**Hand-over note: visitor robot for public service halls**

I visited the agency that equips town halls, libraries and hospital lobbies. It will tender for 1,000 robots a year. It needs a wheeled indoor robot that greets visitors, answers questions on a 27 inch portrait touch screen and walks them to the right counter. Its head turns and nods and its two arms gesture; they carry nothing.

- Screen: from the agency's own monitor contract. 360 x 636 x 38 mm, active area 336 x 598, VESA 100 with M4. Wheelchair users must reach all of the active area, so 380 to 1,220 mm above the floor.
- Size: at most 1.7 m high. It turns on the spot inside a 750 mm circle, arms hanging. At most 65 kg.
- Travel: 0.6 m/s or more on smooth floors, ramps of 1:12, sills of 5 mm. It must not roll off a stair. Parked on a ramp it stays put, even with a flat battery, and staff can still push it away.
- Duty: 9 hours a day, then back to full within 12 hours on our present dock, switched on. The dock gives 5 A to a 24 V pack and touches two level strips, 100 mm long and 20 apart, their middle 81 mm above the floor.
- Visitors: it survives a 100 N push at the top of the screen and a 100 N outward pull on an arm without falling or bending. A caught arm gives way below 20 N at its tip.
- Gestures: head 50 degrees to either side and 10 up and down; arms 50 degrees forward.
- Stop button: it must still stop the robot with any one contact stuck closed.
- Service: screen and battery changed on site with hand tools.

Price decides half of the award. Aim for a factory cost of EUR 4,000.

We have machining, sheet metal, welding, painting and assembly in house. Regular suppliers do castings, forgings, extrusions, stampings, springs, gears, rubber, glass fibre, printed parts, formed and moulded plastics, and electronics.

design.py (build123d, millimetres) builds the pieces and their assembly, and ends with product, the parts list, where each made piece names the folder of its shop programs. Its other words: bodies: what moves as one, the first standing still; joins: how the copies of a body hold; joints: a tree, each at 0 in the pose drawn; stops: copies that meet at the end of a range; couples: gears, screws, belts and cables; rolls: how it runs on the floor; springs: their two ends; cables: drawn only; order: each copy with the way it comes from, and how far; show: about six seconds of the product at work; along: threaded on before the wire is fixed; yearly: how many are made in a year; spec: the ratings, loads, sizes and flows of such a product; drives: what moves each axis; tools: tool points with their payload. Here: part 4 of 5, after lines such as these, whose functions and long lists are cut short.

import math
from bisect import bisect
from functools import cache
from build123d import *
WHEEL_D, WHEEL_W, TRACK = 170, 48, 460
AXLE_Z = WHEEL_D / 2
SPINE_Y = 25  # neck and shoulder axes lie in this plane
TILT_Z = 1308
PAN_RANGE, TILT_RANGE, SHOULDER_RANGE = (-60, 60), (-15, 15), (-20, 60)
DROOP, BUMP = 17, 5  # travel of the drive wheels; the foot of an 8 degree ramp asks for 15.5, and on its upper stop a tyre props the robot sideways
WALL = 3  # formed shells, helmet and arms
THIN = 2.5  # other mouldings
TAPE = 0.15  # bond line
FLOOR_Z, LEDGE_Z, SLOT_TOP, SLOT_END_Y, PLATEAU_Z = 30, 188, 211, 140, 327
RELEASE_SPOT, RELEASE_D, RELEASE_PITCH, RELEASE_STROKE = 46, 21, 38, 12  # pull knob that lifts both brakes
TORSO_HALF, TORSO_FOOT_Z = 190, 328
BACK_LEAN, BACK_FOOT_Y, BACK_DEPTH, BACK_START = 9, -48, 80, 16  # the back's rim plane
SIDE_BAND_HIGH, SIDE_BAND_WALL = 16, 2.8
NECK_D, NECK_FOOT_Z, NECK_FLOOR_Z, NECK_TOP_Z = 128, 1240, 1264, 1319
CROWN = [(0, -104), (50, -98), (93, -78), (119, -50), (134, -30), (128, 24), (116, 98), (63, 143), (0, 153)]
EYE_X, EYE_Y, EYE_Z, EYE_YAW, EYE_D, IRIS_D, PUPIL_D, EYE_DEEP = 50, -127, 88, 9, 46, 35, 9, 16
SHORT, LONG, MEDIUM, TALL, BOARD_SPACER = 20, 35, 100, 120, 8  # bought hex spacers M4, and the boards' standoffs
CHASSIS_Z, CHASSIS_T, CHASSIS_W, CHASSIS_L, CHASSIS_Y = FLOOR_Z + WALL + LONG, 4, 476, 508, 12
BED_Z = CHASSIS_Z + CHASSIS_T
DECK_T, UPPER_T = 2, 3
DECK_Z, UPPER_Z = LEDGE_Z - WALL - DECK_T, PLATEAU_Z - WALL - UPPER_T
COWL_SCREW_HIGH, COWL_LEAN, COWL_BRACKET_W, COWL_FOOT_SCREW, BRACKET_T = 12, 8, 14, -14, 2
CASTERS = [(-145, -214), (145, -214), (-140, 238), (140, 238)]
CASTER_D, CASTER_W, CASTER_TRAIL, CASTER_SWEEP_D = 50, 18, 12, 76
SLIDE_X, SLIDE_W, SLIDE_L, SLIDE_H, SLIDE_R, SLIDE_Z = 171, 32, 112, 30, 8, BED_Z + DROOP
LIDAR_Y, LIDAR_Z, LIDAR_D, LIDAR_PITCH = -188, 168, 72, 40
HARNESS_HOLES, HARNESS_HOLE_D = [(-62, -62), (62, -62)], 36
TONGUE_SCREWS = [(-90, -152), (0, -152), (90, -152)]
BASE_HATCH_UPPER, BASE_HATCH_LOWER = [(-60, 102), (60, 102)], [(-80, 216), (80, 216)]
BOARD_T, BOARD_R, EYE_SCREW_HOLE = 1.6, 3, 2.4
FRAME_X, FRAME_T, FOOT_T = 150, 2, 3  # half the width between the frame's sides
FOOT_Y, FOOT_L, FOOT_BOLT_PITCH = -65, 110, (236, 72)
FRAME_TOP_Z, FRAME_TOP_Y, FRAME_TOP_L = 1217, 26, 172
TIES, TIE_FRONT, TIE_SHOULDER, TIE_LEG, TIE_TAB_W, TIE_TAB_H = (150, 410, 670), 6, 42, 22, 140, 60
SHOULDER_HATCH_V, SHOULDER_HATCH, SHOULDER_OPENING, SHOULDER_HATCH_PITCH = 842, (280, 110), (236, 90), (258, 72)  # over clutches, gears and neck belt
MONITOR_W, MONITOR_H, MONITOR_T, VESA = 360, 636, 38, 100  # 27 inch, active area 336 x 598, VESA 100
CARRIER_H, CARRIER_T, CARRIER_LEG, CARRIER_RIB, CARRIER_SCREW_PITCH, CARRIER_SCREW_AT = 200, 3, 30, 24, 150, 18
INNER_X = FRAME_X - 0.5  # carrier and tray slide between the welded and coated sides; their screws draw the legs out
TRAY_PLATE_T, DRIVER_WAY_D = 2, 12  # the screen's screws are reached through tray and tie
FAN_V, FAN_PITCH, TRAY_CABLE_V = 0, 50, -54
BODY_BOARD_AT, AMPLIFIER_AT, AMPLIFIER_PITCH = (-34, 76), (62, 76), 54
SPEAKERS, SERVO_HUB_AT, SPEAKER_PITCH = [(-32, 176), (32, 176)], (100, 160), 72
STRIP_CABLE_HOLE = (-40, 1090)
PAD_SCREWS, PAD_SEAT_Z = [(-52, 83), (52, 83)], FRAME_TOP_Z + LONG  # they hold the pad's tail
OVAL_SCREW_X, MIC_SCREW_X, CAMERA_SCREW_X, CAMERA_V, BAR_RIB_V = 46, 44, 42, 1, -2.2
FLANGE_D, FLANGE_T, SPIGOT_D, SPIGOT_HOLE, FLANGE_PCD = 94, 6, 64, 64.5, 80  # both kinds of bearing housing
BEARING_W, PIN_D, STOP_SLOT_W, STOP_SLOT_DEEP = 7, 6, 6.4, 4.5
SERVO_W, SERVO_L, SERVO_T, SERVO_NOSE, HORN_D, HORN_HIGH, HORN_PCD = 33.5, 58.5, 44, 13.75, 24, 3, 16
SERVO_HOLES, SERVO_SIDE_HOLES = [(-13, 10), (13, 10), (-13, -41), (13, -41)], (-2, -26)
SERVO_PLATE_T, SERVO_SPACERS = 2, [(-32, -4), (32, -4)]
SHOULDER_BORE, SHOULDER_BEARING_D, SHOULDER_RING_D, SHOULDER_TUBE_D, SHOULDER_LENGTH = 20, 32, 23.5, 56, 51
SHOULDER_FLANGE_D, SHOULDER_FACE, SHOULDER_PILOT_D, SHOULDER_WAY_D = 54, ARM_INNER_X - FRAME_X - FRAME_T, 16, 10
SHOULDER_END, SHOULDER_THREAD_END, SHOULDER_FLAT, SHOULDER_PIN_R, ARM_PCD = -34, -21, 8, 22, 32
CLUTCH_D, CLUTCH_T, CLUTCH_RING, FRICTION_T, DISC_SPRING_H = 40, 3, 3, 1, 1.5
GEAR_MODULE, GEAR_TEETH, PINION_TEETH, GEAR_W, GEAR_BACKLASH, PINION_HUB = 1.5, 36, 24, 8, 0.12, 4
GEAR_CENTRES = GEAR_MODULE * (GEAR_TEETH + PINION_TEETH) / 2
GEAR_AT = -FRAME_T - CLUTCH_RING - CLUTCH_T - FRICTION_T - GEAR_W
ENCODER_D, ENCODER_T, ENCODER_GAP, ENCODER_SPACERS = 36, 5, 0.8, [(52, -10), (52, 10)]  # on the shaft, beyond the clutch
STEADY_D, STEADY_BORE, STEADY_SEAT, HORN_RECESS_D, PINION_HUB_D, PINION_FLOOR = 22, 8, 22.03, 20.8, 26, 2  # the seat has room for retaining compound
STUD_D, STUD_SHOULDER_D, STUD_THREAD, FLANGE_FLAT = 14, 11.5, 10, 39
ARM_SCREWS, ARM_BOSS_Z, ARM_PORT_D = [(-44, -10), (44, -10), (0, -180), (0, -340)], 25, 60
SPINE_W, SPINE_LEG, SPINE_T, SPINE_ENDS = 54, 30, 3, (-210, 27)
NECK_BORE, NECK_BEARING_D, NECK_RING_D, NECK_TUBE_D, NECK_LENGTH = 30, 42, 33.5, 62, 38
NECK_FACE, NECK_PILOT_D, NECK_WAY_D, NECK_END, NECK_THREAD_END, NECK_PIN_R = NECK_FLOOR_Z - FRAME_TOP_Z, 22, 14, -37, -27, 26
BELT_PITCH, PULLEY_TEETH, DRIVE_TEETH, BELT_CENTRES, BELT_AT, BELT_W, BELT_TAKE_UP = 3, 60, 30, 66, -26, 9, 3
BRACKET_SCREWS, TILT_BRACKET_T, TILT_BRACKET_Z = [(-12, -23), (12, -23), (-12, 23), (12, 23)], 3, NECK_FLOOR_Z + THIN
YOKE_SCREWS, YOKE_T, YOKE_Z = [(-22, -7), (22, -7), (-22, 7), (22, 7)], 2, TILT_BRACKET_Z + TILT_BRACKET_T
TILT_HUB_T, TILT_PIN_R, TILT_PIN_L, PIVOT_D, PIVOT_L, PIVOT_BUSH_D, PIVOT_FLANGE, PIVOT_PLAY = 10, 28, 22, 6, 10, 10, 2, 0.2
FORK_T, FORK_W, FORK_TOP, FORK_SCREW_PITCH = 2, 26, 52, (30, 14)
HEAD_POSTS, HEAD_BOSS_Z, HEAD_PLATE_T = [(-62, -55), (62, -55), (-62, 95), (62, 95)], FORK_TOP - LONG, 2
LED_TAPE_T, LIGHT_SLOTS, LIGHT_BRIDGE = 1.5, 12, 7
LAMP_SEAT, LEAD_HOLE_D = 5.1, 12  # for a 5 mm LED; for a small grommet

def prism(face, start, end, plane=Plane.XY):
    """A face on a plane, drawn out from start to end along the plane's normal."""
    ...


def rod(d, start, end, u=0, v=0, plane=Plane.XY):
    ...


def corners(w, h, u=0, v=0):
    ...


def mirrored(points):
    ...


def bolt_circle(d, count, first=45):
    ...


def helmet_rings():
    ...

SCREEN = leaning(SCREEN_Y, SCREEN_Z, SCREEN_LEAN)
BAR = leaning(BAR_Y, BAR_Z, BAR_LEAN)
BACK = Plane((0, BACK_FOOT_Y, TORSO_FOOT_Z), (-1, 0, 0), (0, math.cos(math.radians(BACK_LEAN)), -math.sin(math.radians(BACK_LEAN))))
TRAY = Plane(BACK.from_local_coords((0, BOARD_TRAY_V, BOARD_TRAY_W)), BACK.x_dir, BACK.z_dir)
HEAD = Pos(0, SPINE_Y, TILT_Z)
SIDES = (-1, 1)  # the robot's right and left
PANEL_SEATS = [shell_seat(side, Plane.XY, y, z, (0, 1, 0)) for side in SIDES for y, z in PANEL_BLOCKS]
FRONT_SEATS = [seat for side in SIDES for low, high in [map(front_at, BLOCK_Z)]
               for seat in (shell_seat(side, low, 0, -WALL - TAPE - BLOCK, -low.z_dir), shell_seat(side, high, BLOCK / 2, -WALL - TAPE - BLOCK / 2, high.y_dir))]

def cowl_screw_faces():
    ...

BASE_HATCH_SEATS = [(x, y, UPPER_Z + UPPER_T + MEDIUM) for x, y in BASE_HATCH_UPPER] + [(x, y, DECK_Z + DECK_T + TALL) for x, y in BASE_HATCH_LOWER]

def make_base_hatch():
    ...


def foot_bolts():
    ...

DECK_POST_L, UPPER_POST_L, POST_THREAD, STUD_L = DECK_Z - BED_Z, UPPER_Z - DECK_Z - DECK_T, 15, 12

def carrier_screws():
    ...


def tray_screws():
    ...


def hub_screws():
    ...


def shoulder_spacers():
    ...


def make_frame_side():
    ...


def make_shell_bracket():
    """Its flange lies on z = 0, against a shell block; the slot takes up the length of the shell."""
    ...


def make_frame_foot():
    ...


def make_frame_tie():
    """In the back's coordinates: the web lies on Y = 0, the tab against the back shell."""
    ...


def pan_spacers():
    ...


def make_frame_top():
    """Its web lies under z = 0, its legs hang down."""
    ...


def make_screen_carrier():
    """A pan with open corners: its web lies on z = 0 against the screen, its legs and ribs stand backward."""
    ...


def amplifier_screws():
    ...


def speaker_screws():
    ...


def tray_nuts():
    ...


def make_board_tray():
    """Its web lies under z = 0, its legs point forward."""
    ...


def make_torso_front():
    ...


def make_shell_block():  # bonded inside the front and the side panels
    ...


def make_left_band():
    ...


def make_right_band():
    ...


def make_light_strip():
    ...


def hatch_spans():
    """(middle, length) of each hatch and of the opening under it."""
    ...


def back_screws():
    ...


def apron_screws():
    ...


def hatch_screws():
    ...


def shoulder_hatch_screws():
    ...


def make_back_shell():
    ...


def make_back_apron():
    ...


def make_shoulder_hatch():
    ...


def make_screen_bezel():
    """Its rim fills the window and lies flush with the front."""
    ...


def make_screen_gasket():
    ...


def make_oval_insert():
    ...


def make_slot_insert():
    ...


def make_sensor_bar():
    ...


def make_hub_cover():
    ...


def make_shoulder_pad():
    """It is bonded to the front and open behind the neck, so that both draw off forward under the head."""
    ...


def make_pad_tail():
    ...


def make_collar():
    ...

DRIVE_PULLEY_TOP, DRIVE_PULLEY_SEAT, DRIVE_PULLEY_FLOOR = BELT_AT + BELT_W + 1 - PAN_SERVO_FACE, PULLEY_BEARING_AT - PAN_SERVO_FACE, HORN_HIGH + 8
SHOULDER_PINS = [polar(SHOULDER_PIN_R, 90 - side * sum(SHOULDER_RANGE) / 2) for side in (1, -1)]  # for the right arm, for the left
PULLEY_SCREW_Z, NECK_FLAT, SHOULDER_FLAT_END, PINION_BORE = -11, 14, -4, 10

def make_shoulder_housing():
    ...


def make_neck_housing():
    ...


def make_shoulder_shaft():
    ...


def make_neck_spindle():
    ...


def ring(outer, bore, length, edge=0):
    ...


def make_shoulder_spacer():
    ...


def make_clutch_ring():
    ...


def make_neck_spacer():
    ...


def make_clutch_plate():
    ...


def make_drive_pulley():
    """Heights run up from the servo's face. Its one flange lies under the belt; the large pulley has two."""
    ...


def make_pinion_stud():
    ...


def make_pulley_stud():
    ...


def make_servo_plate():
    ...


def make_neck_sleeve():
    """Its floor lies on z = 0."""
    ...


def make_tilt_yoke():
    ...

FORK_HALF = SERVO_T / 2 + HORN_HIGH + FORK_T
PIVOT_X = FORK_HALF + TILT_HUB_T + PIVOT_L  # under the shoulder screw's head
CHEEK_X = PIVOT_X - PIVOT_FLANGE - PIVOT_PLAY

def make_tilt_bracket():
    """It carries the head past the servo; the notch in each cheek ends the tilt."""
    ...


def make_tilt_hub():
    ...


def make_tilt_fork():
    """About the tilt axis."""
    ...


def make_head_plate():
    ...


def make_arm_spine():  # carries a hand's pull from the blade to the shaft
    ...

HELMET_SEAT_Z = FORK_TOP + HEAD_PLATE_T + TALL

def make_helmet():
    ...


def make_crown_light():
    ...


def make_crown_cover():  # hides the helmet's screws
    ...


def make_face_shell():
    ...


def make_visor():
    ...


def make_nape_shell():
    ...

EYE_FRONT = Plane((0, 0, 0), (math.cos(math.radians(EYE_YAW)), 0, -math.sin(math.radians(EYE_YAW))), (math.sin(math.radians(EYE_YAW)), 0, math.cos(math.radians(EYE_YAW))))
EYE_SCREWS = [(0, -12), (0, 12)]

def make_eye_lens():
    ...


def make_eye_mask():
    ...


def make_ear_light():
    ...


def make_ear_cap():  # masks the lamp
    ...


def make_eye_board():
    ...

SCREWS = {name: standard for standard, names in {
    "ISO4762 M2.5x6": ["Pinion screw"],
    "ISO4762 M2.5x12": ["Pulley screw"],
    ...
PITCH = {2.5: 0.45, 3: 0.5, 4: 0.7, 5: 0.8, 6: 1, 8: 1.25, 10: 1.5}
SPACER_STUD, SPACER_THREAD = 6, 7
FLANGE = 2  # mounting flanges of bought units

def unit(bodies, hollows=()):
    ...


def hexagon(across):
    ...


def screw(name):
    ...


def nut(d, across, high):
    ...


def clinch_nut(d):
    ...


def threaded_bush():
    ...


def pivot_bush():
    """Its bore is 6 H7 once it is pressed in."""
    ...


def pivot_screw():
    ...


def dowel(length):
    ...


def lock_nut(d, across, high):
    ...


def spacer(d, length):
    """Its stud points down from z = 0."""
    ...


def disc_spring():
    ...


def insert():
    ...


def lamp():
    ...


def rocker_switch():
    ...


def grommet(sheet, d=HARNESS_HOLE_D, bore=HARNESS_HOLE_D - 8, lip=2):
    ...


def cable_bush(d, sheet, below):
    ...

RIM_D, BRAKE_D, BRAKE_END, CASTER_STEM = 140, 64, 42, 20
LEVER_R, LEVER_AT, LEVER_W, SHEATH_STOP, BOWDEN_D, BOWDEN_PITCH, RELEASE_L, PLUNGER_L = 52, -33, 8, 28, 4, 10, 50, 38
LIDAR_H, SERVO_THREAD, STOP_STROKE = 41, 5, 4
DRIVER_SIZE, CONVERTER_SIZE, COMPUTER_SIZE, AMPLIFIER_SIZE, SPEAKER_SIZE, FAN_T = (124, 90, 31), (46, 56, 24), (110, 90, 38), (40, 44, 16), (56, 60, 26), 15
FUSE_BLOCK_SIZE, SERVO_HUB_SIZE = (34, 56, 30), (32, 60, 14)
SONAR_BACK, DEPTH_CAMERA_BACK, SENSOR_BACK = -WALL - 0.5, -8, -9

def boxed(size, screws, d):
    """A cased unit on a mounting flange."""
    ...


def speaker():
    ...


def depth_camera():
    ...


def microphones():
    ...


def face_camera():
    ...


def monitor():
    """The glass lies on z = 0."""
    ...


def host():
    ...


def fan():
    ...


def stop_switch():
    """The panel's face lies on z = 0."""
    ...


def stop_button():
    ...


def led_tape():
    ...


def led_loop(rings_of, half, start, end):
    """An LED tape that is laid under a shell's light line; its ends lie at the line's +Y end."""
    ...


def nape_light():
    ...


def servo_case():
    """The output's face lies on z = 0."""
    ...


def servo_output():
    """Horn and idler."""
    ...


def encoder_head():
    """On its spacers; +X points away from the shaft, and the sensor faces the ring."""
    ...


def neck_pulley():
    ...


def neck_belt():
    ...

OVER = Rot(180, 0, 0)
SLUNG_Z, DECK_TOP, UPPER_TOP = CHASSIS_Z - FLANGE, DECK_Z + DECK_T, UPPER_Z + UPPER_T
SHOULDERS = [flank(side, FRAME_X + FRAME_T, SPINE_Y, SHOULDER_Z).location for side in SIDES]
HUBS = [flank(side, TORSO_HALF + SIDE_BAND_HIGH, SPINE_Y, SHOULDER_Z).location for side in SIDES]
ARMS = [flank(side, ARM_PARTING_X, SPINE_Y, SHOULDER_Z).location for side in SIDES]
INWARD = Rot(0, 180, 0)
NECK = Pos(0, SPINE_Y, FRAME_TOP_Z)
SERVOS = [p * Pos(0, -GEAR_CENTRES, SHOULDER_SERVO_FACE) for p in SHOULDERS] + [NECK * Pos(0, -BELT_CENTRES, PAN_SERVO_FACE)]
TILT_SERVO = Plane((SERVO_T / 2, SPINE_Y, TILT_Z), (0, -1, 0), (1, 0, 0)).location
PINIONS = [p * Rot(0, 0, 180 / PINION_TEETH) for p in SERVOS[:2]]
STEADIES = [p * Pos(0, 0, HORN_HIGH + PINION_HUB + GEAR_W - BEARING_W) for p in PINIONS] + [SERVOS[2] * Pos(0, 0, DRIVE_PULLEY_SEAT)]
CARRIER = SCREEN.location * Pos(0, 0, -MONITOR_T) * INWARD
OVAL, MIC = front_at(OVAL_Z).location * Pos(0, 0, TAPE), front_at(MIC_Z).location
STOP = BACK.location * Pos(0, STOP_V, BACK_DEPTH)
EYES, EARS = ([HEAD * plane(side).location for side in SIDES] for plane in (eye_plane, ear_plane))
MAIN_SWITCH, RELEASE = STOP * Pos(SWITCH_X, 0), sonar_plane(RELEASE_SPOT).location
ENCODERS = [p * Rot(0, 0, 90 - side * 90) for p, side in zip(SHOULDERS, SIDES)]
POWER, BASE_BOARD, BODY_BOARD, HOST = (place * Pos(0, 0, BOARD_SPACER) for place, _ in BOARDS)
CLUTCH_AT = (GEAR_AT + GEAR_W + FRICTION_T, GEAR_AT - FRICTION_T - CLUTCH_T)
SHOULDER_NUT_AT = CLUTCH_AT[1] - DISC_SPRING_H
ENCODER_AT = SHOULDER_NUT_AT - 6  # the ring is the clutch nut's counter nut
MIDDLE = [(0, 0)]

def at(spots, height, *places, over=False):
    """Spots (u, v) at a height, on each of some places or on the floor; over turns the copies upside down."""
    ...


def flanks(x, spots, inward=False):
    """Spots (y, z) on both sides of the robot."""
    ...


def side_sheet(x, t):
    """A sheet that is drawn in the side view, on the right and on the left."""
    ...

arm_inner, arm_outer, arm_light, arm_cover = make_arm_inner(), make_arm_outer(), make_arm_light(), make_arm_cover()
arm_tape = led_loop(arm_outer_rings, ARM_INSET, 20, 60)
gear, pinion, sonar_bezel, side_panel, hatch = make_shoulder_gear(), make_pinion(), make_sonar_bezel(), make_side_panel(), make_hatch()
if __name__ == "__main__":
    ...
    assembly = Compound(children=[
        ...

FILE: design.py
        *[p * screw("Cowl screw") for p in at(TONGUE_SCREWS, PLATEAU_Z + TAPE) + [face.location for face in cowl_screw_faces()]],  # Cowl screw
        *[p * spacer(4, MEDIUM) for p in at(BASE_HATCH_UPPER, UPPER_TOP)],  # Upper hatch spacer
        *[p * spacer(4, TALL) for p in at(BASE_HATCH_LOWER, DECK_TOP)],  # Lower hatch spacer
        Location() * make_base_hatch(),  # Base hatch-1
        *[Pos(x, y, z + THIN) * screw("Base hatch screw") for x, y, z in BASE_HATCH_SEATS],  # Base hatch screw

        Pos(0, FOOT_Y, UPPER_TOP) * make_frame_foot(),  # Frame foot-1
        *[p * make_frame_side() for p in side_sheet(FRAME_X, FRAME_T)],  # Frame side
        *[p * make_frame_tie() for p in at([(0, v) for v in TIES], 0, BACK.location)],  # Frame tie
        Pos(0, 0, FRAME_TOP_Z) * make_frame_top(),  # Frame top-1
        *[p * make_shell_bracket() for p in PANEL_SEATS + FRONT_SEATS],  # Shell bracket
        *[p * clinch_nut(4) for p in at(hub_screws(), -FRAME_T, *SHOULDERS, over=True)],  # Hub nut
        *[p * clinch_nut(4) for p in at(shoulder_spacers(), 0, *SHOULDERS) + at(pan_spacers(), FRAME_TOP_Z)],  # Servo nut
        *[p * clinch_nut(4) for p in at(ENCODER_SPACERS, 0, *ENCODERS)],  # Encoder nut
        *[p * clinch_nut(4) for p in at(PAD_SCREWS, FRAME_TOP_Z - FOOT_T, over=True)],  # Pad nut
        *[p * clinch_nut(4) for p in at(sorted(apron_screws() + back_screws() + hatch_screws(), key=lambda spot: spot[1]), BACK_DEPTH - WALL - FRAME_T, BACK.location, over=True)],  # Tie nut
        *[p * screw("Frame bolt") for p in at(foot_bolts(), UPPER_TOP + FOOT_T)],  # Frame bolt
        *[p * grommet(UPPER_T + FOOT_T) for p in at(HARNESS_HOLES, UPPER_Z)],  # Frame grommet
        *[p * grommet(FRAME_T, LEAD_HOLE_D, 8, 1) for p in flanks(FRAME_X, [STRIP_CABLE_HOLE])],  # Side grommet
        TRAY.location * make_board_tray(),  # Board tray-1
        *[p * clinch_nut(4) for p in flanks(INNER_X - TRAY_PLATE_T, tray_screws(), True)],  # Tray nut
        *[p * clinch_nut(3) for p in at(tray_nuts(), -TRAY_PLATE_T, TRAY.location, over=True)],  # Equipment nut
        *[p * screw("Tray screw") for p in flanks(FRAME_X + FRAME_T, tray_screws())],  # Tray screw
        HOST * host(),  # Host computer-1
        TRAY.location * Pos(0, FAN_V) * fan(),  # Fan-1
        *[p * screw("Fan screw") for p in at(corners(FAN_PITCH, FAN_PITCH, 0, FAN_V), FAN_T, TRAY.location)],  # Fan screw
        TRAY.location * Pos(*AMPLIFIER_AT) * boxed(AMPLIFIER_SIZE, [(0, s * AMPLIFIER_PITCH / 2) for s in SIDES], 3),  # Amplifier-1
        *[p * speaker() for p in at(SPEAKERS, 0, TRAY.location)],  # Speaker
        TRAY.location * Pos(*SERVO_HUB_AT) * boxed(SERVO_HUB_SIZE, [(0, s * SPEAKER_PITCH / 2) for s in SIDES], 3),  # Servo hub-1
        *[p * screw("Audio screw") for p in at(amplifier_screws() + speaker_screws(), FLANGE, TRAY.location)],  # Audio screw
        SCREEN.location * monitor(),  # Touch screen-1
        SCREEN.location * make_screen_gasket(),  # Screen gasket-1
        CARRIER * make_screen_carrier(),  # Screen carrier-1
        *[p * screw("Screen screw") for p in at(corners(VESA, VESA), CARRIER_T, CARRIER)],  # Screen screw
        *[p * clinch_nut(5) for p in flanks(INNER_X - CARRIER_T, carrier_screws(), True)],  # Carrier nut
        *[p * screw("Carrier screw") for p in flanks(FRAME_X + FRAME_T, carrier_screws())],  # Carrier screw
        *[p * spacer(4, LONG) for p in at(hub_screws(), 0, *SHOULDERS)],  # Hub spacer
        *[p * side_panel for p in side_sheet(TORSO_HALF - WALL, WALL)],  # Side panel
        *[p * led_tape() for p in side_sheet(TORSO_HALF, LED_TAPE_T)],  # Light tape
        Plane.YZ.offset(-TORSO_HALF).location * make_right_band(),  # Right band-1
        Plane.YZ.offset(TORSO_HALF).location * make_left_band(),  # Left band-1
        *[p * make_light_strip() for p in side_sheet(TORSO_HALF + SIDE_BAND_HIGH - SIDE_BAND_WALL - TAPE - WALL, WALL)],  # Light strip
        *[p * make_hub_cover() for p in HUBS],  # Hub cover
        *[p * screw("Hub cover screw") for p in at(hub_screws(), THIN - SIDE_BAND_HIGH, *HUBS)],  # Hub cover screw
        Location() * make_torso_front(),  # Torso front-1
        *[p * make_shell_block() for p in PANEL_SEATS + FRONT_SEATS],  # Shell block
        *[p * screw("Panel screw") for p in at(MIDDLE, BRACKET_T, *PANEL_SEATS)],  # Panel screw
        *[p * screw("Block screw") for p in at(MIDDLE, BRACKET_T, *FRONT_SEATS)],  # Block screw
        SCREEN.location * make_screen_bezel(),  # Screen bezel-1
        OVAL * make_oval_insert(),  # Oval insert-1
        OVAL * Pos(0, 0, DEPTH_CAMERA_BACK) * depth_camera(),  # Depth camera-1
        MIC * make_slot_insert(),  # Slot insert-1
        MIC * Pos(0, 0, SENSOR_BACK) * microphones(),  # Microphone board-1
        BAR.location * make_sensor_bar(),  # Sensor bar-1
        BAR.location * Pos(0, CAMERA_V, SENSOR_BACK) * face_camera(),  # Face camera-1
        *[p * screw("Camera screw") for place, x, v, w in ((OVAL, OVAL_SCREW_X, 0, DEPTH_CAMERA_BACK), (MIC, MIC_SCREW_X, 0, SENSOR_BACK), (BAR.location, CAMERA_SCREW_X, CAMERA_V, SENSOR_BACK)) for p in at(mirrored([(x, v)]), w - BOARD_T, place, over=True)],  # Camera screw
        BACK.location * make_back_shell(),  # Back shell-1
        *[p * screw("Back screw") for p in at(back_screws(), BACK_DEPTH, BACK.location)],  # Back screw
        BACK.location * make_back_apron(),  # Back apron-1
        *[p * screw("Apron screw") for p in at(apron_screws(), BACK_DEPTH, BACK.location)],  # Apron screw
        *[p * hatch for p in at([(0, span[0]) for span in hatch_spans()], BACK_DEPTH, BACK.location)],  # Hatch
        *[p * threaded_bush() for p in at(shoulder_hatch_screws(), BACK_DEPTH - WALL, BACK.location, over=True)],  # Panel bush
        BACK.location * Pos(0, SHOULDER_HATCH_V, BACK_DEPTH) * make_shoulder_hatch(),  # Shoulder hatch-1
        *[p * screw("Hatch screw") for p in at(hatch_screws() + shoulder_hatch_screws(), BACK_DEPTH + WALL, BACK.location)],  # Hatch screw
        MAIN_SWITCH * rocker_switch(),  # Main switch-1
        STOP * stop_switch(),  # Stop switch-1
        STOP * stop_button(),  # Stop button-1
        STOP * Pos(0, 0, -WALL) * OVER * nut(22, 27, 4),  # Stop switch nut-1
        *[p * spacer(4, LONG) for p in at(PAD_SCREWS, FRAME_TOP_Z)],  # Rear pad spacer
        Location() * make_shoulder_pad(),  # Shoulder pad-1
        Location() * make_pad_tail(),  # Pad tail-1
        *[p * screw("Pad screw") for p in at(PAD_SCREWS, PAD_SEAT_Z + THIN)],  # Pad screw
        Location() * make_collar(),  # Collar-1

        *[p * make_shoulder_housing() for p in SHOULDERS],  # Shoulder housing
        *[p * clinch_nut(5) for place, sheet in zip((*SHOULDERS, NECK), (FRAME_T, FRAME_T, FOOT_T)) for p in at(bolt_circle(FLANGE_PCD, 4), -sheet, place, over=True)],  # Housing nut
        *[p * screw("Housing screw") for p in at(bolt_circle(FLANGE_PCD, 4), FLANGE_T, *SHOULDERS, NECK)],  # Housing screw
        *[p * Pos(0, 0, w) * ring(SHOULDER_BEARING_D, 24.2, BEARING_W, 0.3) for p in SHOULDERS for w in (-FRAME_T, SHOULDER_LENGTH - BEARING_W)],  # Shoulder outer ring
        *[p * Pos(0, 0, w) * ring(23.8, SHOULDER_BORE, BEARING_W, 0.3) for p in SHOULDERS for w in (-FRAME_T, SHOULDER_LENGTH - BEARING_W)],  # Shoulder inner ring
        *[p * make_shoulder_spacer() for p in at(MIDDLE, BEARING_W - FRAME_T, *SHOULDERS)],  # Shoulder spacer
        *[p * make_shoulder_shaft() for p in SHOULDERS],  # Shoulder shaft
        *[p * Pos(u, v, SHOULDER_LENGTH - 4) * dowel(16) for p, (u, v) in zip(SHOULDERS, SHOULDER_PINS)],  # Shoulder stop pin
        *[p * make_clutch_ring() for p in at(MIDDLE, -FRAME_T - CLUTCH_RING, *SHOULDERS)],  # Clutch ring
        *[p * Pos(0, 0, w) * make_clutch_plate() for p in SHOULDERS for w in CLUTCH_AT],  # Clutch plate
        *[p * Pos(0, 0, w) * ring(CLUTCH_D, SHOULDER_BORE + 0.3, FRICTION_T) for p in SHOULDERS for w in (GEAR_AT + GEAR_W, GEAR_AT - FRICTION_T)],  # Friction washer
        *[p * gear for p in at(MIDDLE, GEAR_AT, *SHOULDERS)],  # Shoulder gear
        *[p * disc_spring() for p in at(MIDDLE, SHOULDER_NUT_AT, *SHOULDERS)],  # Disc spring
        *[p * lock_nut(SHOULDER_BORE, 32, 6) for p in at(MIDDLE, SHOULDER_NUT_AT, *SHOULDERS, over=True)],  # Clutch nut
        *[p * ring(ENCODER_D, SHOULDER_BORE, ENCODER_T) for p in at(MIDDLE, ENCODER_AT, *SHOULDERS, over=True)],  # Encoder ring
        *[p * spacer(4, LONG) for p in at(ENCODER_SPACERS, -FRAME_T, *ENCODERS, over=True)],  # Encoder spacer
        *[p * encoder_head() for p in ENCODERS],  # Encoder head
        *[p * screw("Encoder screw") for p in at(ENCODER_SPACERS, -FRAME_T - LONG - BOARD_T, *ENCODERS, over=True)],  # Encoder screw
        *[p * spacer(4, SHORT) for p in at(shoulder_spacers(), -FRAME_T, *SHOULDERS, over=True)],  # Shoulder servo spacer
        *[p * spacer(4, LONG) for p in at(pan_spacers(), FRAME_TOP_Z - FOOT_T, over=True)],  # Pan servo spacer
        *[p * make_servo_plate() for p in SERVOS],  # Servo plate
        *[p * screw("Servo plate screw") for p in at(SERVO_SPACERS, 0, *SERVOS, over=True)],  # Servo plate screw
        *[p * servo_case() for p in SERVOS + [TILT_SERVO]],  # Servo case
        *[p * servo_output() for p in PINIONS + [SERVOS[2], TILT_SERVO]],  # Servo output
        *[p * screw("Servo screw") for p in at(SERVO_HOLES, SERVO_PLATE_T, *SERVOS)],  # Servo screw
        *[p * pinion for p in at(MIDDLE, HORN_HIGH + PINION_HUB, *PINIONS)],  # Pinion
        *[p * screw("Pinion screw") for p in at(bolt_circle(HORN_PCD, 4), HORN_HIGH + PINION_FLOOR, *PINIONS)],  # Pinion screw
        *[p * ring(STEADY_D, 12.9, BEARING_W, 0.3) for p in STEADIES],  # Steady outer ring
        *[p * ring(12.5, STEADY_BORE, BEARING_W, 0.3) for p in STEADIES],  # Steady inner ring
        *[p * make_pinion_stud() for p in at([(0, -GEAR_CENTRES)], -FRAME_T, *SHOULDERS, over=True)],  # Pinion stud
        NECK * Pos(0, -BELT_CENTRES, -FOOT_T) * OVER * make_pulley_stud(),  # Pulley stud-1
        NECK * Pos(0, -BELT_CENTRES) * ring(10, 5.3, 1),  # Stud washer-1
        *[p * screw("Stud screw") for p in at([(0, -GEAR_CENTRES)], 0, *SHOULDERS) + at([(0, -BELT_CENTRES)], 1, NECK)],  # Stud screw
        *[p * INWARD * arm_inner for p in ARMS],  # Arm inner
        *[p * arm_outer for p in ARMS],  # Arm outer
        *[p * screw("Arm screw") for p in at(ARM_SCREWS, ARM_BOSS_Z - THIN, *ARMS, over=True)],  # Arm screw
        *[p * make_arm_spine() for p in at(MIDDLE, SHOULDER_FACE + WALL, *SHOULDERS)],  # Arm spine
        *[p * screw("Arm flange screw") for p in at(bolt_circle(ARM_PCD, 4), SHOULDER_FACE + WALL + SPINE_T, *SHOULDERS)],  # Arm flange screw
        *[p * arm_tape for p in ARMS],  # Arm light tape
        *[p * arm_light for p in ARMS],  # Arm light
        *[p * arm_cover for p in ARMS],  # Arm cover

        NECK * make_neck_housing(),  # Neck housing-1
        *[NECK * Pos(0, 0, w) * ring(NECK_BEARING_D, 34.2, BEARING_W, 0.3) for w in (-FOOT_T, NECK_LENGTH - BEARING_W)],  # Neck outer ring
        *[NECK * Pos(0, 0, w) * ring(33.8, NECK_BORE, BEARING_W, 0.3) for w in (-FOOT_T, NECK_LENGTH - BEARING_W)],  # Neck inner ring
        NECK * Pos(0, 0, BEARING_W - FOOT_T) * make_neck_spacer(),  # Neck spacer-1
        NECK * make_neck_spindle(),  # Neck spindle-1
        NECK * Pos(0, NECK_PIN_R, NECK_LENGTH - 4) * dowel(12),  # Neck stop pin-1
        NECK * neck_pulley(),  # Neck pulley-1
        NECK * Pos(0, NECK_FLAT + 8, PULLEY_SCREW_Z) * Rot(-90, 0, 0) * unit(rod(4, -8, 0), prism(hexagon(2), -2, 0)),  # Pulley set screw-1
        NECK * Pos(0, 0, NECK_THREAD_END) * OVER * lock_nut(NECK_BORE, 45, 7),  # Neck nut-1
        SERVOS[2] * make_drive_pulley(),  # Drive pulley-1
        *[p * screw("Pulley screw") for p in at(bolt_circle(HORN_PCD, 4), DRIVE_PULLEY_FLOOR, SERVOS[2])],  # Pulley screw
        NECK * Pos(0, 0, BELT_AT) * neck_belt(),  # Neck belt-1
        Pos(0, SPINE_Y, NECK_FLOOR_Z) * make_neck_sleeve(),  # Neck sleeve-1
        Pos(0, SPINE_Y, TILT_BRACKET_Z) * make_tilt_bracket(),  # Tilt bracket-1
        *[p * screw("Bracket screw") for p in at(BRACKET_SCREWS, YOKE_Z, Pos(0, SPINE_Y))],  # Bracket screw
        *[HEAD * p * pivot_bush() for p in flanks(CHEEK_X, MIDDLE)],  # Pivot bush
        Pos(0, SPINE_Y, YOKE_Z) * make_tilt_yoke(),  # Tilt yoke-1
        Pos(0, SPINE_Y, YOKE_Z) * cable_bush(NECK_WAY_D + 1.9, YOKE_T, TILT_BRACKET_T),  # Yoke bush-1
        *[p * clinch_nut(3) for p in at(YOKE_SCREWS, YOKE_Z + YOKE_T, Pos(0, SPINE_Y))],  # Yoke nut
        *[p * screw("Yoke screw") for p in at(YOKE_SCREWS, TILT_BRACKET_Z, Pos(0, SPINE_Y), over=True)],  # Yoke screw
        *[Pos(0, SPINE_Y + s * (SERVO_W / 2 + YOKE_T), TILT_Z - v) * Rot(-90 * s, 0, 0) * screw("Tilt servo screw") for s in SIDES for v in SERVO_SIDE_HOLES],  # Tilt servo screw
        HEAD * make_tilt_fork(),  # Tilt fork-1
        *[p * clinch_nut(3) for p in at(corners(*FORK_SCREW_PITCH), FORK_TOP - FORK_T, HEAD, over=True)],  # Fork nut
        *[HEAD * p * make_tilt_hub() for p in flanks(FORK_HALF, MIDDLE)],  # Tilt hub
        *[HEAD * p * dowel(TILT_PIN_L) for p in flanks(FORK_HALF - FORK_T, [(0, TILT_PIN_R)])],  # Tilt stop pin
        *[HEAD * p * screw("Fork screw") for p in flanks(FORK_HALF + TILT_HUB_T, bolt_circle(HORN_PCD, 4))],  # Fork screw
        *[HEAD * p * pivot_screw() for p in flanks(PIVOT_X, MIDDLE)],  # Pivot screw
        HEAD * Pos(0, 0, FORK_TOP) * make_head_plate(),  # Head plate-1
        *[p * screw("Head plate screw") for p in at(corners(*FORK_SCREW_PITCH), FORK_TOP + HEAD_PLATE_T, HEAD)],  # Head plate screw
        HEAD * make_face_shell(),  # Face shell-1
        *[p * insert() for p in at(HEAD_POSTS, HEAD_BOSS_Z, HEAD)],  # Head insert
        *[p * spacer(4, LONG) for p in at(HEAD_POSTS, HEAD_BOSS_Z, HEAD)],  # Chin spacer
        *[p * spacer(4, TALL) for p in at(HEAD_POSTS, FORK_TOP + HEAD_PLATE_T, HEAD)],  # Helmet spacer
        HEAD * make_visor(),  # Visor-1
        HEAD * make_nape_shell(),  # Nape shell-1
        HEAD * nape_light(),  # Nape light tape-1
        *[p * make_eye_lens() for p in EYES],  # Eye lens
        *[p * EYE_FRONT.location * Pos(0, 0, -2) * make_eye_mask() for p in EYES],  # Eye mask
        *[p * make_eye_board() for p in at(MIDDLE, -EYE_DEEP - BOARD_T, *EYES)],  # Eye board
        *[p * screw("Eye screw") for p in at(EYE_SCREWS, -EYE_DEEP - BOARD_T, *EYES, over=True)],  # Eye screw
        *[p * make_ear_light() for p in EARS],  # Ear light
        *[p * make_ear_cap() for p in at(MIDDLE, -2, *EARS)],  # Ear cap
        *[p * lamp() for p in at([(0, -20)], -14, *EARS)],  # Ear lamp
        HEAD * make_helmet(),  # Helmet-1
        *[p * screw("Helmet screw") for p in at(HEAD_POSTS, HELMET_SEAT_Z + THIN, HEAD)],  # Helmet screw
        HEAD * led_loop(helmet_rings, CROWN, 150, 230),  # Crown light tape-1
        HEAD * make_crown_light(),  # Crown light-1
        HEAD * make_crown_cover(),  # Crown cover-1
    ])

# ---------------------------------------------------------------- the product
WHITE, GREY, MID_GREY, DARK, BLACK, CYAN = (f"{colour} plastic" for colour in ("#f4f4f6", "#a9abaf", "#8b8d91", "#4a4b4f", "#121214", "#19e0ea"))
HANDS = ("right", "left")
UP, DOWN, FORWARD = [0, 0, 1], [0, 0, -1], [0, -1, 0]


def made(material, finish, *names, **more):
    return {name: {"folder": name.lower().replace(" ", "_"), "material": material, "finish": finish, **more} for name in names}


def bought(what, *names, **more):
    return {name: {"bought": what, **more} for name in names}


def thread(d, start, end, spots=MIDDLE, male=False, pitch=None):
    return [{"male": male, "d": d, "pitch": pitch or PITCH[d], "from": [u, v, start], "to": [u, v, end]} for u, v in spots]


def spacers(d, length, *names):
    threads = thread(d, 0, -SPACER_STUD, male=True) + thread(d, length, length - min(SPACER_THREAD, length - 2))
    return bought(f"hex spacer M{d} x {length}, male-female", *names, material="brass C360", finish="nickel", threads=threads)


def each(name, count=1, first=1):
    return [f"{name}-{k}" for k in range(first, first + count)]


def share(k, counts):
    """The k-th share, from 0, of some pieces' copies: so many of each."""
    return [copy for name, count in counts.items() for copy in each(name, count, 1 + k * count)]


def joined(how, pieces, hosts):
    """Each of some copies with its host; the copies are shared out evenly among the hosts."""
    return [[copy, hosts[k * len(hosts) // len(pieces)], how] for k, copy in enumerate(pieces)]


def way(place, sign=1):
    return [round(sign * c, 4) for c in Plane(place).z_dir]


def put(copies, source=None, travel=40):
    copies = [copies] if isinstance(copies, str) else copies
    return {"put": copies, "from": source, "travel": travel} if source else {"put": copies}


def group(name, *steps):
    return {"group": name, "steps": list(steps)}


HUB_MOTOR = "hub motor 24 V 150 W, 170 mm, with encoder and spring-applied brake 6 N m, 24 V 7 W, with hand release lever"
HAND_RELEASE = "turn-to-lock pull knob with two Bowden cables, stroke 12, and a limit switch 1 NC, 24 V 3 A"
SERVO = "RS485 bus servo 12 V 2.1 N m, 273:1 gearbox, magnetic encoder"
CASTER = "swivel caster 50 mm, 40 kg, polyurethane tread, stem M10"
STOP_SWITCH = "emergency stop button 22 mm, latching, 2 NC, 24 V 3 A"
NECK_BEARING = "ball bearing 6806-2Z, 30 x 42 x 7"
SERVO_SIDE_THREADS = [{"male": False, "d": 2.5, "pitch": PITCH[2.5], "from": [s * SERVO_W / 2, v, -SERVO_T / 2], "to": [s * (SERVO_W / 2 - SERVO_THREAD), v, -SERVO_T / 2]}
                      for s in SIDES for v in SERVO_SIDE_HOLES]
HORN_THREADS = [t for face, inward in ((HORN_HIGH, -1), (-SERVO_T - HORN_HIGH, 1)) for t in thread(2.5, face, face + inward * SERVO_THREAD, bolt_circle(HORN_PCD, 4))]

PIECES = {
    **made("ABS", WHITE, "Base band", "Cowl", "Base hatch", "Torso front", "Side panel", "Back shell", "Back apron", "Hatch", "Shoulder hatch", "Sonar bezel", "Hub cover",
           "Arm inner", "Arm outer", "Helmet", "Face shell", "Shell block"),
    **made("ABS", GREY, "Right band", "Left band", "Arm cover", "Crown cover", "Oval insert", "Ear cap"),
    **made("ABS", MID_GREY, "Skirt", "Shoulder pad", "Pad tail"),
    **made("ABS", DARK, "Neck sleeve"),
    **made("ABS V0", DARK, "Charging block"),
    **made("ABS", BLACK, "Screen bezel", "Slot insert", "Sensor bar", "Collar", "Nape shell", "Eye mask"),
    **made("PC", BLACK, "Visor"),
    **made("acrylic", CYAN, "Light strip", "Arm light", "Crown light", "Ear light"),
    **made("acrylic", "#b8ecff plastic", "Eye lens"),
    **made("foam", "black foam", "Screen gasket", "Battery pad"),
    **made("mild steel S235", "black paint", "Chassis plate", "Lidar deck", "Upper deck"),
    **made("mild steel S235", "dark grey paint", "Frame side", "Frame top"),
    **made("steel DC01", "dark grey paint", "Frame foot", "Frame tie", "Shell bracket"),
    **made("galvanised steel DX51D", "zinc steel", "Battery tray", "Battery strap", "Lidar riser", "Cowl bracket", "Drop bracket", "Lead guide"),
    **made("mild steel S235", "zinc steel", "Axle cap"),
    **made("stainless steel 304", "stainless steel", "Clutch plate"),
    **made("aluminium 5052-H32", "aluminium", "Board tray", "Screen carrier", "Servo plate", "Tilt bracket", "Tilt hub", "Tilt yoke", "Tilt fork", "Head plate", "Arm spine"),
    **made("aluminium 6061-T6", "aluminium", "Wheel slide", "Shoulder housing", "Neck housing", "Shoulder spacer", "Neck spacer", "Clutch ring"),
    **made("aluminium 6061-T6", "aluminium", "Deck post", threads=thread(6, 0, POST_THREAD) + thread(6, DECK_POST_L, DECK_POST_L - POST_THREAD)),
    **made("aluminium 6061-T6", "aluminium", "Upper post", threads=thread(6, -2, -STUD_L, male=True) + thread(6, UPPER_POST_L, UPPER_POST_L - POST_THREAD)),
    **made("steel C45", "steel", "Guide rod"),
    **made("free-cutting steel 11SMnPb30", "blackened steel", "Shoulder shaft",
           threads=thread(SHOULDER_BORE, SHOULDER_END, SHOULDER_THREAD_END, male=True, pitch=1) + thread(4, SHOULDER_FACE, SHOULDER_LENGTH + 1, bolt_circle(ARM_PCD, 4))),
    **made("free-cutting steel 11SMnPb30", "blackened steel", "Neck spindle",
           threads=thread(NECK_BORE, NECK_END, NECK_THREAD_END, male=True, pitch=1.5) + thread(3, NECK_FACE, NECK_LENGTH + 1, BRACKET_SCREWS)),
    **made("free-cutting steel 11SMnPb30", "blackened steel", "Pinion stud", "Pulley stud", threads=thread(5, 0, STUD_THREAD)),
    **made("steel C45", "blackened steel", "Pinion"),
    **made("brass C360", "brass", "Shoulder gear"),
    **made("copper", "nickel", "Contact bar"),
    **made("spring steel", "steel", "Wheel spring"),
    **made("FR4", "green plastic", "Power board", "Controller board", "Eye board"),
    **made("aluminium 6061-T6", "aluminium", "Drive pulley"),
    **{name: {"bought": standard} for name, standard in SCREWS.items()},
    **bought("ISO7089 M10", "Caster washer"),
    **bought("ISO7089 M5", "Stud washer"),
    **bought("large washer ISO 7093, 3.2 x 9 x 0.8", "Contact washer", material="stainless steel 304", finish="stainless steel"),
    **bought("conical spring washer DIN 6796, 3.2 x 7 x 0.6", "Terminal washer", material="spring steel", finish="zinc steel"),
    **bought("tinned ring terminal M3, angled, for 1.5 mm2, 15 A", "Ring terminal", material="copper", finish="nickel"),
    **bought("ISO7040 M10", "Caster nut"),
    **bought("ISO4035 M8x1", "Socket nut"),
    **bought("ISO4026 M4x8", "Pulley set screw"),
    **bought("hardened dowel pin ISO 8734, 6 x 16", "Shoulder stop pin", material="bearing steel 100Cr6", finish="steel"),
    **bought("hardened dowel pin ISO 8734, 6 x 12", "Neck stop pin", material="bearing steel 100Cr6", finish="steel"),
    **bought("hardened dowel pin ISO 8734, 6 x 22", "Tilt stop pin", material="bearing steel 100Cr6", finish="steel"),
    **bought("shoulder screw ISO 7379, 6 x 10, M5", "Pivot screw", material="alloy steel 42CrMo4", finish="blackened steel", threads=thread(5, -PIVOT_L, -PIVOT_L - 9.5, male=True)),
    **bought("flanged sintered bronze bush 6 x 10 x 6", "Pivot bush", material="sintered bronze", finish="bronze"),
    **bought("STANDOFF M3x10", "Board standoff"),
    **bought("CLINCH M3", "Ledge nut", "Equipment nut", "Fork nut", "Yoke nut"),
    **bought("CLINCH M4", "Deck nut", "Upper deck nut", "Hub nut", "Servo nut", "Pad nut", "Tie nut", "Tray nut", "Cowl nut", "Encoder nut"),
    **bought("CLINCH M5", "Carrier nut", "Housing nut"),
    **bought("INSERT M4x8", "Head insert"),
    **bought("BEARING 6804", "Shoulder outer ring", "Shoulder inner ring"),
    **bought("BEARING 608", "Steady outer ring", "Steady inner ring"),
    **bought("LED 5", "Ear lamp"),
    **bought("SWITCH rocker", "Main switch"),
    **bought("JACK 5.5x2.1", "Charging socket"),
    **spacers(4, SHORT, "Shoulder servo spacer"),
    **spacers(4, LONG, "Skirt spacer", "Hub spacer", "Encoder spacer", "Rear pad spacer", "Pan servo spacer", "Chin spacer"),
    **spacers(4, MEDIUM, "Upper hatch spacer"),
    **spacers(4, TALL, "Lower hatch spacer", "Helmet spacer"),
    **bought("flanged threaded bush M4 x 5, for bonding", "Panel bush", "Release bush", material="stainless steel 303", finish="stainless steel", threads=thread(4, -WALL, 2)),
    **bought(NECK_BEARING, "Neck outer ring", "Neck inner ring", material="bearing steel 100Cr6", finish="steel"),
    **bought("weld nut DIN 928 M8", "Weld nut", material="mild steel S235", finish="steel", threads=thread(8, 0, 6.5)),
    **bought("lock nut KM4, M20 x 1", "Clutch nut", material="steel C45", finish="steel", threads=thread(SHOULDER_BORE, 0, 6, pitch=1)),
    **bought("lock nut KM6, M30 x 1.5", "Neck nut", material="steel C45", finish="steel", threads=thread(NECK_BORE, 0, 7, pitch=1.5)),
    **bought("panel nut M22 x 1", "Stop switch nut", material="PA6", finish=BLACK, threads=thread(22, 0, 4, pitch=1)),
    **bought("disc spring 40 x 20.4 x 1", "Disc spring", material="spring steel", finish="blackened steel"),
    **bought("friction washer 40 x 20.3 x 1", "Friction washer", material="phenolic laminate", finish="brown plastic"),
    **bought("linear ball bushing LM12LUU, 12 x 21 x 57", "Slide bush", material="bearing steel 100Cr6", finish="steel", grams=80),
    **bought("rubber grommet 28 x 36 for 2 mm sheet", "Deck grommet", material="rubber", finish="black rubber"),
    **bought("rubber grommet 8 x 12 for 2 mm sheet", "Side grommet", material="rubber", finish="black rubber"),
    **bought("rubber grommet 10 x 14 for 2 mm sheet", "Lead grommet", material="rubber", finish="black rubber"),
    **bought("nylon cable bush 14 x 16 x 5", "Yoke bush", material="PA6", finish=BLACK),
    **bought("rubber grommet 28 x 36 for 6 mm sheet", "Frame grommet", material="rubber", finish="black rubber"),
    **bought("timing belt HTD 270-3M-9", "Neck belt", material="rubber", finish="black rubber", grams=7),
    **bought("timing pulley HTD 3M, 60 teeth, bore 30", "Neck pulley", material="aluminium 6061-T6", finish="aluminium",
             threads=[{"male": False, "d": 4, "pitch": PITCH[4], "from": [0, 22, PULLEY_SCREW_Z], "to": [0, NECK_BORE / 2, PULLEY_SCREW_Z]}]),
    **bought(HUB_MOTOR, "Wheel stator", material="steel C45", finish="steel", grams=1350),
    **bought(HUB_MOTOR, "Wheel rotor", material="aluminium A380", finish="black paint", grams=1150),
    **bought(HUB_MOTOR, "Wheel brake", material="steel C45", finish="black paint", grams=450),
    **bought(HUB_MOTOR, "Brake lever", material="steel C45", finish="zinc steel", grams=30),
    **bought(HUB_MOTOR, "Tyre", material="rubber", finish="black rubber", grams=400),
    **bought(HAND_RELEASE, "Release housing", material="PA6", finish=BLACK, grams=90),
    **bought(HAND_RELEASE, "Release knob", material="PA6", finish="yellow plastic", grams=15),
    **bought(CASTER, "Caster stem", material="mild steel S235", finish="zinc steel", grams=65, threads=thread(10, CHASSIS_Z, CHASSIS_Z + CASTER_STEM, male=True)),
    **bought(CASTER, "Caster fork", material="mild steel S235", finish="zinc steel", grams=70),
    **bought(CASTER, "Caster wheel", material="PA6", finish=BLACK, grams=38),
    **bought(SERVO, "Servo case", material="aluminium 6061-T6", finish="black paint", grams=145, threads=thread(2.5, 0, -SERVO_THREAD, SERVO_HOLES) + SERVO_SIDE_THREADS),
    **bought(SERVO, "Servo output", material="aluminium 6061-T6", finish="aluminium", grams=20, threads=HORN_THREADS),
    **bought(STOP_SWITCH, "Stop switch", material="PA6", finish="yellow plastic", grams=25, threads=thread(22, 0, -14, male=True, pitch=1)),
    **bought(STOP_SWITCH, "Stop button", material="PA6", finish="red plastic", grams=10),
    **bought("lithium battery pack 24 V 25 Ah with protection board, thermistor and RS485 gauge", "Battery", finish="blue plastic", grams=2900),
    **bought("two-channel motor driver 24 V 2 x 15 A, RS485", "Motor driver", finish="black paint", grams=420),
    **bought("DC converter 24 V to 12 V 10 A", "Converter", finish="aluminium", grams=150),
    **bought("blade fuse block 12 V, fuses 2 A, 2 A and 7.5 A", "Fuse block", finish=BLACK, grams=60),
    **bought("power and RS485 bus splitter 12 V, four 4-pin ports with resettable fuses 3 A", "Servo hub", finish=BLACK, grams=30),
    **bought("magnet ring for an absolute encoder, M20 x 1", "Encoder ring", material="aluminium 6061-T6", finish="aluminium", grams=14, threads=thread(SHOULDER_BORE, 0, ENCODER_T, pitch=1)),
    **bought("absolute encoder read head 12 bit, 5 V 0.1 W", "Encoder head", finish="green plastic", grams=8),
    **bought("infrared dock receiver 5 V 0.1 W, M8 x 1", "Dock receiver", finish=BLACK, grams=5, threads=thread(8, 0, -13, male=True, pitch=1)),
    **bought("lidar 360 degrees 25 m, 5 V 2.5 W", "Lidar", finish=BLACK, grams=190, threads=thread(3, 0, 6, corners(LIDAR_PITCH, LIDAR_PITCH))),
    **bought("navigation computer 12 V 8 W with inertial sensor", "Navigation computer", finish="black paint", grams=380),
    **bought("time-of-flight drop sensor 5 V 0.1 W", "Drop sensor", finish=BLACK, grams=6),
    **bought("ultrasonic sensor module 5 V 0.1 W, RS485 with its own address", "Ultrasonic sensor", finish=BLACK, grams=12),
    **bought("open-frame touch monitor 27 inch, 12 V 22 W, VESA 100", "Touch screen", finish="#141c4c plastic", grams=5200, threads=thread(4, -MONITOR_T, 10 - MONITOR_T, corners(VESA, VESA))),
    **bought("Android host board 12 V 6 W with Wi-Fi and fused 12 V outputs", "Host computer", finish="green plastic", grams=160),
    **bought("fan 60 x 15, 12 V 1 W", "Fan", finish=BLACK, grams=35),
    **bought("audio amplifier 12 V 2 x 5 W", "Amplifier", finish="aluminium", grams=45),
    **bought("boxed speaker 4 ohm 5 W", "Speaker", finish=BLACK, grams=85),
    **bought("depth camera USB 5 V 2 W", "Depth camera", finish=BLACK, grams=70),
    **bought("four-microphone board USB 5 V 0.5 W", "Microphone board", finish=BLACK, grams=10),
    **bought("face camera 2 MP with infrared sensors, USB 5 V 1 W", "Face camera", finish=DARK, grams=12),
    **bought("bendable LED tape 12 V 2 W, cyan", "Light tape", finish=CYAN, grams=12),
    **bought("bendable LED tape 12 V 1.5 W, cyan", "Crown light tape", finish=CYAN, grams=10),
    **bought("bendable LED tape in opal silicone 12 V 1 W, cyan", "Nape light tape", finish=CYAN, grams=8),
    **bought("bendable LED tape 5 V 1 W, cyan", "Arm light tape", finish=CYAN, grams=10),
}

# Gear and friction washers slip on the shaft above 6 N m; they are listed with the arm
ARM_COPIES = {"Shoulder shaft": 1, "Shoulder inner ring": 2, "Shoulder spacer": 1, "Shoulder stop pin": 1, "Clutch ring": 1, "Clutch plate": 2, "Friction washer": 2,
              "Shoulder gear": 1, "Disc spring": 1, "Clutch nut": 1, "Encoder ring": 1, "Arm inner": 1, "Arm outer": 1, "Arm screw": 4, "Arm spine": 1, "Arm flange screw": 4,
              "Arm light tape": 1, "Arm light": 1, "Arm cover": 1}
BODIES = {
    "base": ["Chassis plate-1"],
    **{f"{hand} slide": share(k, {"Wheel slide": 1, "Slide bush": 2, "Wheel stator": 1, "Wheel brake": 1, "Axle cap": 1, "Axle screw": 2,
                                  "Lead guide": 1, "Guide screw": 2, "Lead grommet": 1}) for k, hand in enumerate(HANDS)},
    **{f"{hand} brake lever": [f"Brake lever-{k}"] for k, hand in enumerate(HANDS, 1)},
    **{f"{hand} wheel": share(k, {"Wheel rotor": 1, "Tyre": 1}) for k, hand in enumerate(HANDS)},
    **{f"caster {k} fork": [f"Caster fork-{k}"] for k in range(1, 5)},
    **{f"caster {k} wheel": [f"Caster wheel-{k}"] for k in range(1, 5)},
    **{f"{hand} arm": share(k, ARM_COPIES) for k, hand in enumerate(HANDS)},
    **{f"{hand} pinion": share(k, {"Servo output": 1, "Pinion": 1, "Pinion screw": 4, "Steady outer ring": 1}) for k, hand in enumerate(HANDS)},
    "pan pulley": ["Servo output-3", "Drive pulley-1", *each("Pulley screw", 4), "Steady outer ring-3"],
    "neck": ["Servo case-4", *share(0, {"Neck spindle": 1, "Neck inner ring": 2, "Neck spacer": 1, "Neck stop pin": 1, "Neck pulley": 1, "Pulley set screw": 1, "Neck nut": 1,
                                        "Neck sleeve": 1, "Tilt bracket": 1, "Bracket screw": 4, "Pivot bush": 2, "Tilt yoke": 1, "Yoke bush": 1, "Yoke nut": 4, "Yoke screw": 4,
                                        "Tilt servo screw": 4})],
    "head": ["Servo output-4", *share(0, {"Tilt fork": 1, "Fork nut": 4, "Fork screw": 8, "Tilt hub": 2, "Tilt stop pin": 2, "Pivot screw": 2,
                                          "Head plate": 1, "Head plate screw": 4, "Face shell": 1, "Head insert": 4, "Chin spacer": 4,
                                          "Helmet spacer": 4, "Visor": 1, "Nape shell": 1, "Nape light tape": 1, "Eye lens": 2, "Eye mask": 2, "Eye board": 2, "Eye screw": 4,
                                          "Ear light": 2, "Ear cap": 2, "Ear lamp": 2, "Helmet": 1, "Helmet screw": 4, "Crown light tape": 1, "Crown light": 1, "Crown cover": 1})],
    "stop button": ["Stop button-1"],
    "release knob": ["Release knob-1"],
}

TIE_NUTS = [each("Tie nut", 6), each("Tie nut", 6, 7), each("Tie nut", 4, 13)]

# Lock nuts, set screw and all screws of wheels, casters, joints and gears go in with medium thread lock; the axle screws are tightened to 4 N m.
# The arm flange screws and the tilt bracket's screws clamp ABS, which liquid thread lock cracks: they have a nylon patch instead.
JOINS = [
    *[[piece, side, "weld"] for piece in ["Frame foot-1", "Frame top-1", *each("Frame tie", 3)] for side in each("Frame side", 2)],  # MIG, stitched in a jig
    *joined("weld", each("Shell bracket", 4), each("Frame side", 2)),
    *joined("weld", each("Shell bracket", 4, 5), each("Frame side", 2)),
    *joined("weld", each("Weld nut", 4), ["Upper deck-1"]),  # projection welds
    *joined("press", each("Ledge nut", 16) + each("Deck nut", 8) + each("Board standoff", 8), ["Lidar deck-1"]),
    *joined("press", each("Upper deck nut", 5), ["Upper deck-1"]),
    *joined("press", each("Tray nut", 4) + each("Equipment nut", 12) + each("Board standoff", 8, 9), ["Board tray-1"]),
    *joined("press", each("Carrier nut", 4), ["Screen carrier-1"]),
    *joined("press", each("Housing nut", 8), each("Frame side", 2)),
    *joined("press", each("Hub nut", 6), each("Frame side", 2)),
    *joined("press", each("Servo nut", 4), each("Frame side", 2)),
    *joined("press", each("Housing nut", 4, 9) + each("Servo nut", 2, 5) + each("Pad nut", 2), ["Frame top-1"]),
    *[[nut, f"Frame tie-{k}", "press"] for k, nuts in enumerate(TIE_NUTS, 1) for nut in nuts],
    *joined("press", each("Encoder nut", 4), each("Frame side", 2)),
    *joined("press", each("Cowl nut", 2), each("Cowl bracket", 2)),
    *joined("press", each("Fork nut", 4), ["Tilt fork-1"]),
    *joined("press", each("Yoke nut", 4), ["Tilt yoke-1"]),
    *joined("press", each("Pivot bush", 2), ["Tilt bracket-1"]),
    *joined("press", each("Head insert", 4), ["Face shell-1"]),  # knurled and melted in
    *joined("press", each("Shoulder outer ring", 4), each("Shoulder housing", 2)),
    *joined("press", each("Neck outer ring", 2), ["Neck housing-1"]),
    *joined("press", each("Shoulder stop pin", 2), each("Shoulder shaft", 2)),  # the pins also take retaining compound
    ["Neck stop pin-1", "Neck spindle-1", "press"],
    *joined("press", each("Tilt stop pin", 2), each("Tilt hub", 2)),
    ["Main switch-1", "Back shell-1", "press"],  # it snaps in with its own barbs
    # retaining compound, cured with the rods in a jig
    *joined("glue", each("Slide bush", 4), each("Wheel slide", 2)),
    # light retaining compound, which a puller overcomes
    *joined("glue", each("Steady outer ring", 3), [*each("Pinion", 2), "Drive pulley-1"]),
    # structural acrylic adhesive
    *joined("glue", each("Sonar bezel", 6) + each("Release bush", 2) + ["Charging block-1"], ["Base band-1"]),
    *joined("glue", each("Shell block", 4, 5) + ["Screen bezel-1", "Oval insert-1", "Slot insert-1", "Sensor bar-1", "Shoulder pad-1"], ["Torso front-1"]),
    *joined("glue", each("Light strip", 2), ["Right band-1", "Left band-1"]),
    *joined("glue", ["Right band-1", "Left band-1"], each("Side panel", 2)),
    *joined("glue", each("Shell block", 4), each("Side panel", 2)),
    *joined("glue", each("Panel bush", 4), ["Back shell-1"]),
    *joined("glue", each("Arm spine", 2), each("Arm inner", 2)),
    ["Yoke bush-1", "Tilt yoke-1", "glue"],
    *joined("glue", each("Eye lens", 2), ["Visor-1"]),
    *joined("glue", each("Ear light", 2), ["Face shell-1"]),
    # hot melt
    *joined("glue", each("Ear lamp", 2), each("Ear light", 2)),
    # double-sided tape
    *joined("glue", each("Light tape", 2), each("Side panel", 2)),
    *joined("glue", each("Arm light", 2), each("Arm outer", 2)),
    *joined("glue", each("Arm light tape", 2), each("Arm outer", 2)),
    *joined("glue", ["Crown light-1", "Crown light tape-1"], ["Helmet-1"]),
    *joined("glue", ["Visor-1", "Nape shell-1"], ["Face shell-1"]),
    ["Nape light tape-1", "Nape shell-1", "glue"],
    *joined("glue", each("Eye mask", 2), each("Eye lens", 2)),
    *joined("glue", each("Ear cap", 2), each("Ear light", 2)),
    ["Screen gasket-1", "Touch screen-1", "glue"],
    ["Battery pad-1", "Battery strap-1", "glue"],
    ["Collar-1", "Shoulder pad-1", "glue"],
    # removable tape: these covers are peeled off to reach the screws under them
    *joined("glue", each("Arm cover", 2), each("Arm outer", 2)),
    ["Crown cover-1", "Helmet-1", "glue"],
]


def hinge(name, on, moves, point, axis, **more):
    return {"name": name, "type": "hinge", "on": on, "moves": moves, "at": list(point), "axis": axis, **more}


JOINTS = [
    *[{"name": f"{hand} suspension", "type": "slide", "on": "base", "moves": f"{hand} slide", "at": [side * SLIDE_X, 0, AXLE_Z], "axis": UP, "range": [-DROOP, BUMP]}
      for side, hand in zip(SIDES, HANDS)],
    *[hinge(f"{hand} wheel", f"{hand} slide", f"{hand} wheel", (side * TRACK / 2, 0, AXLE_Z), [1, 0, 0]) for side, hand in zip(SIDES, HANDS)],
    *[hinge(f"caster {k} swivel", "base", f"caster {k} fork", (x, y, BED_Z), UP) for k, (x, y) in enumerate(CASTERS, 1)],
    *[hinge(f"caster {k} wheel", f"caster {k} fork", f"caster {k} wheel", (x, y + CASTER_TRAIL, CASTER_D / 2), [1, 0, 0]) for k, (x, y) in enumerate(CASTERS, 1)],
    *[hinge(f"{hand} shoulder", "base", f"{hand} arm", p.position, [-1, 0, 0], range=list(SHOULDER_RANGE)) for p, hand in zip(SHOULDERS, HANDS)],
    *[hinge(f"{hand} pinion", "base", f"{hand} pinion", p.position, [-1, 0, 0]) for p, hand in zip(SERVOS, HANDS)],
    hinge("head pan", "base", "neck", NECK.position, UP, range=list(PAN_RANGE)),
    hinge("pan pulley", "base", "pan pulley", SERVOS[2].position, UP),
    hinge("head tilt", "neck", "head", HEAD.position, [1, 0, 0], range=list(TILT_RANGE)),
    {"name": "stop button", "type": "slide", "on": "base", "moves": "stop button", "at": list(STOP.position), "axis": way(STOP, -1), "range": [0, STOP_STROKE],
     "holds_by": ["Stop button-1", "Stop switch-1"]},
    {"name": "brake release", "type": "slide", "on": "base", "moves": "release knob", "at": list(RELEASE.position), "axis": way(RELEASE), "range": [0, RELEASE_STROKE],
     "holds_by": ["Release knob-1", "Release housing-1"]},
    *[hinge(f"{hand} brake lever", f"{hand} slide", f"{hand} brake lever", (side * (TRACK / 2 + LEVER_AT), 0, AXLE_Z), [-1, 0, 0],
            range=[0, math.ceil(math.degrees(RELEASE_STROKE / LEVER_R))]) for side, hand in zip(SIDES, HANDS)],
]
STOPS = [
    *[{"joint": f"{hand} suspension", "at": end, "between": pair} for k, hand in enumerate(HANDS)
      for end, pair in ((-DROOP, [f"Wheel slide-{k + 1}", "Chassis plate-1"]), (BUMP, [f"Slide bush-{2 * k + 1}", f"Guide rod-{2 * k + 1}"]))],
    *[{"joint": f"{hand} shoulder", "at": end, "between": [f"Shoulder stop pin-{k}", f"Shoulder housing-{k}"]} for k, hand in enumerate(HANDS, 1) for end in SHOULDER_RANGE],
    *[{"joint": "head pan", "at": end, "between": ["Neck stop pin-1", "Neck housing-1"]} for end in PAN_RANGE],
    *[{"joint": "head tilt", "at": end, "between": ["Tilt stop pin-1", "Tilt bracket-1"]} for end in TILT_RANGE],
    *[{"joint": "stop button", "at": end, "between": ["Stop button-1", "Stop switch-1"]} for end in (0, STOP_STROKE)],
    *[{"joint": "brake release", "at": end, "between": ["Release knob-1", "Release housing-1"]} for end in (0, RELEASE_STROKE)],
]


def wheel_unit(k):
    one = lambda name, count=1: share(k, {name: count})
    return group(f"{HANDS[k]} wheel unit", put(one("Wheel slide")), put(one("Slide bush", 2), UP),
                 put(share(k, {"Wheel stator": 1, "Wheel rotor": 1, "Wheel brake": 1, "Brake lever": 1, "Tyre": 1}), DOWN, 120),
                 put(one("Axle cap"), DOWN), put(one("Axle screw", 2), DOWN), put(one("Lead guide"), UP), put(one("Guide screw", 2), UP), put(one("Lead grommet"), UP),
                 put(one("Guide rod", 2), UP, 90))


def servo_unit(k, wheel, screws):
    out = way(SERVOS[k])
    return group(f"servo unit {k + 1}", put(share(k, {"Servo case": 1, "Servo output": 1})), put(f"Servo plate-{k + 1}", out), put(share(k, {"Servo screw": 4}), out),
                 put(wheel, out), put(screws, out), put(share(k, {"Steady outer ring": 1, "Steady inner ring": 1}), out))
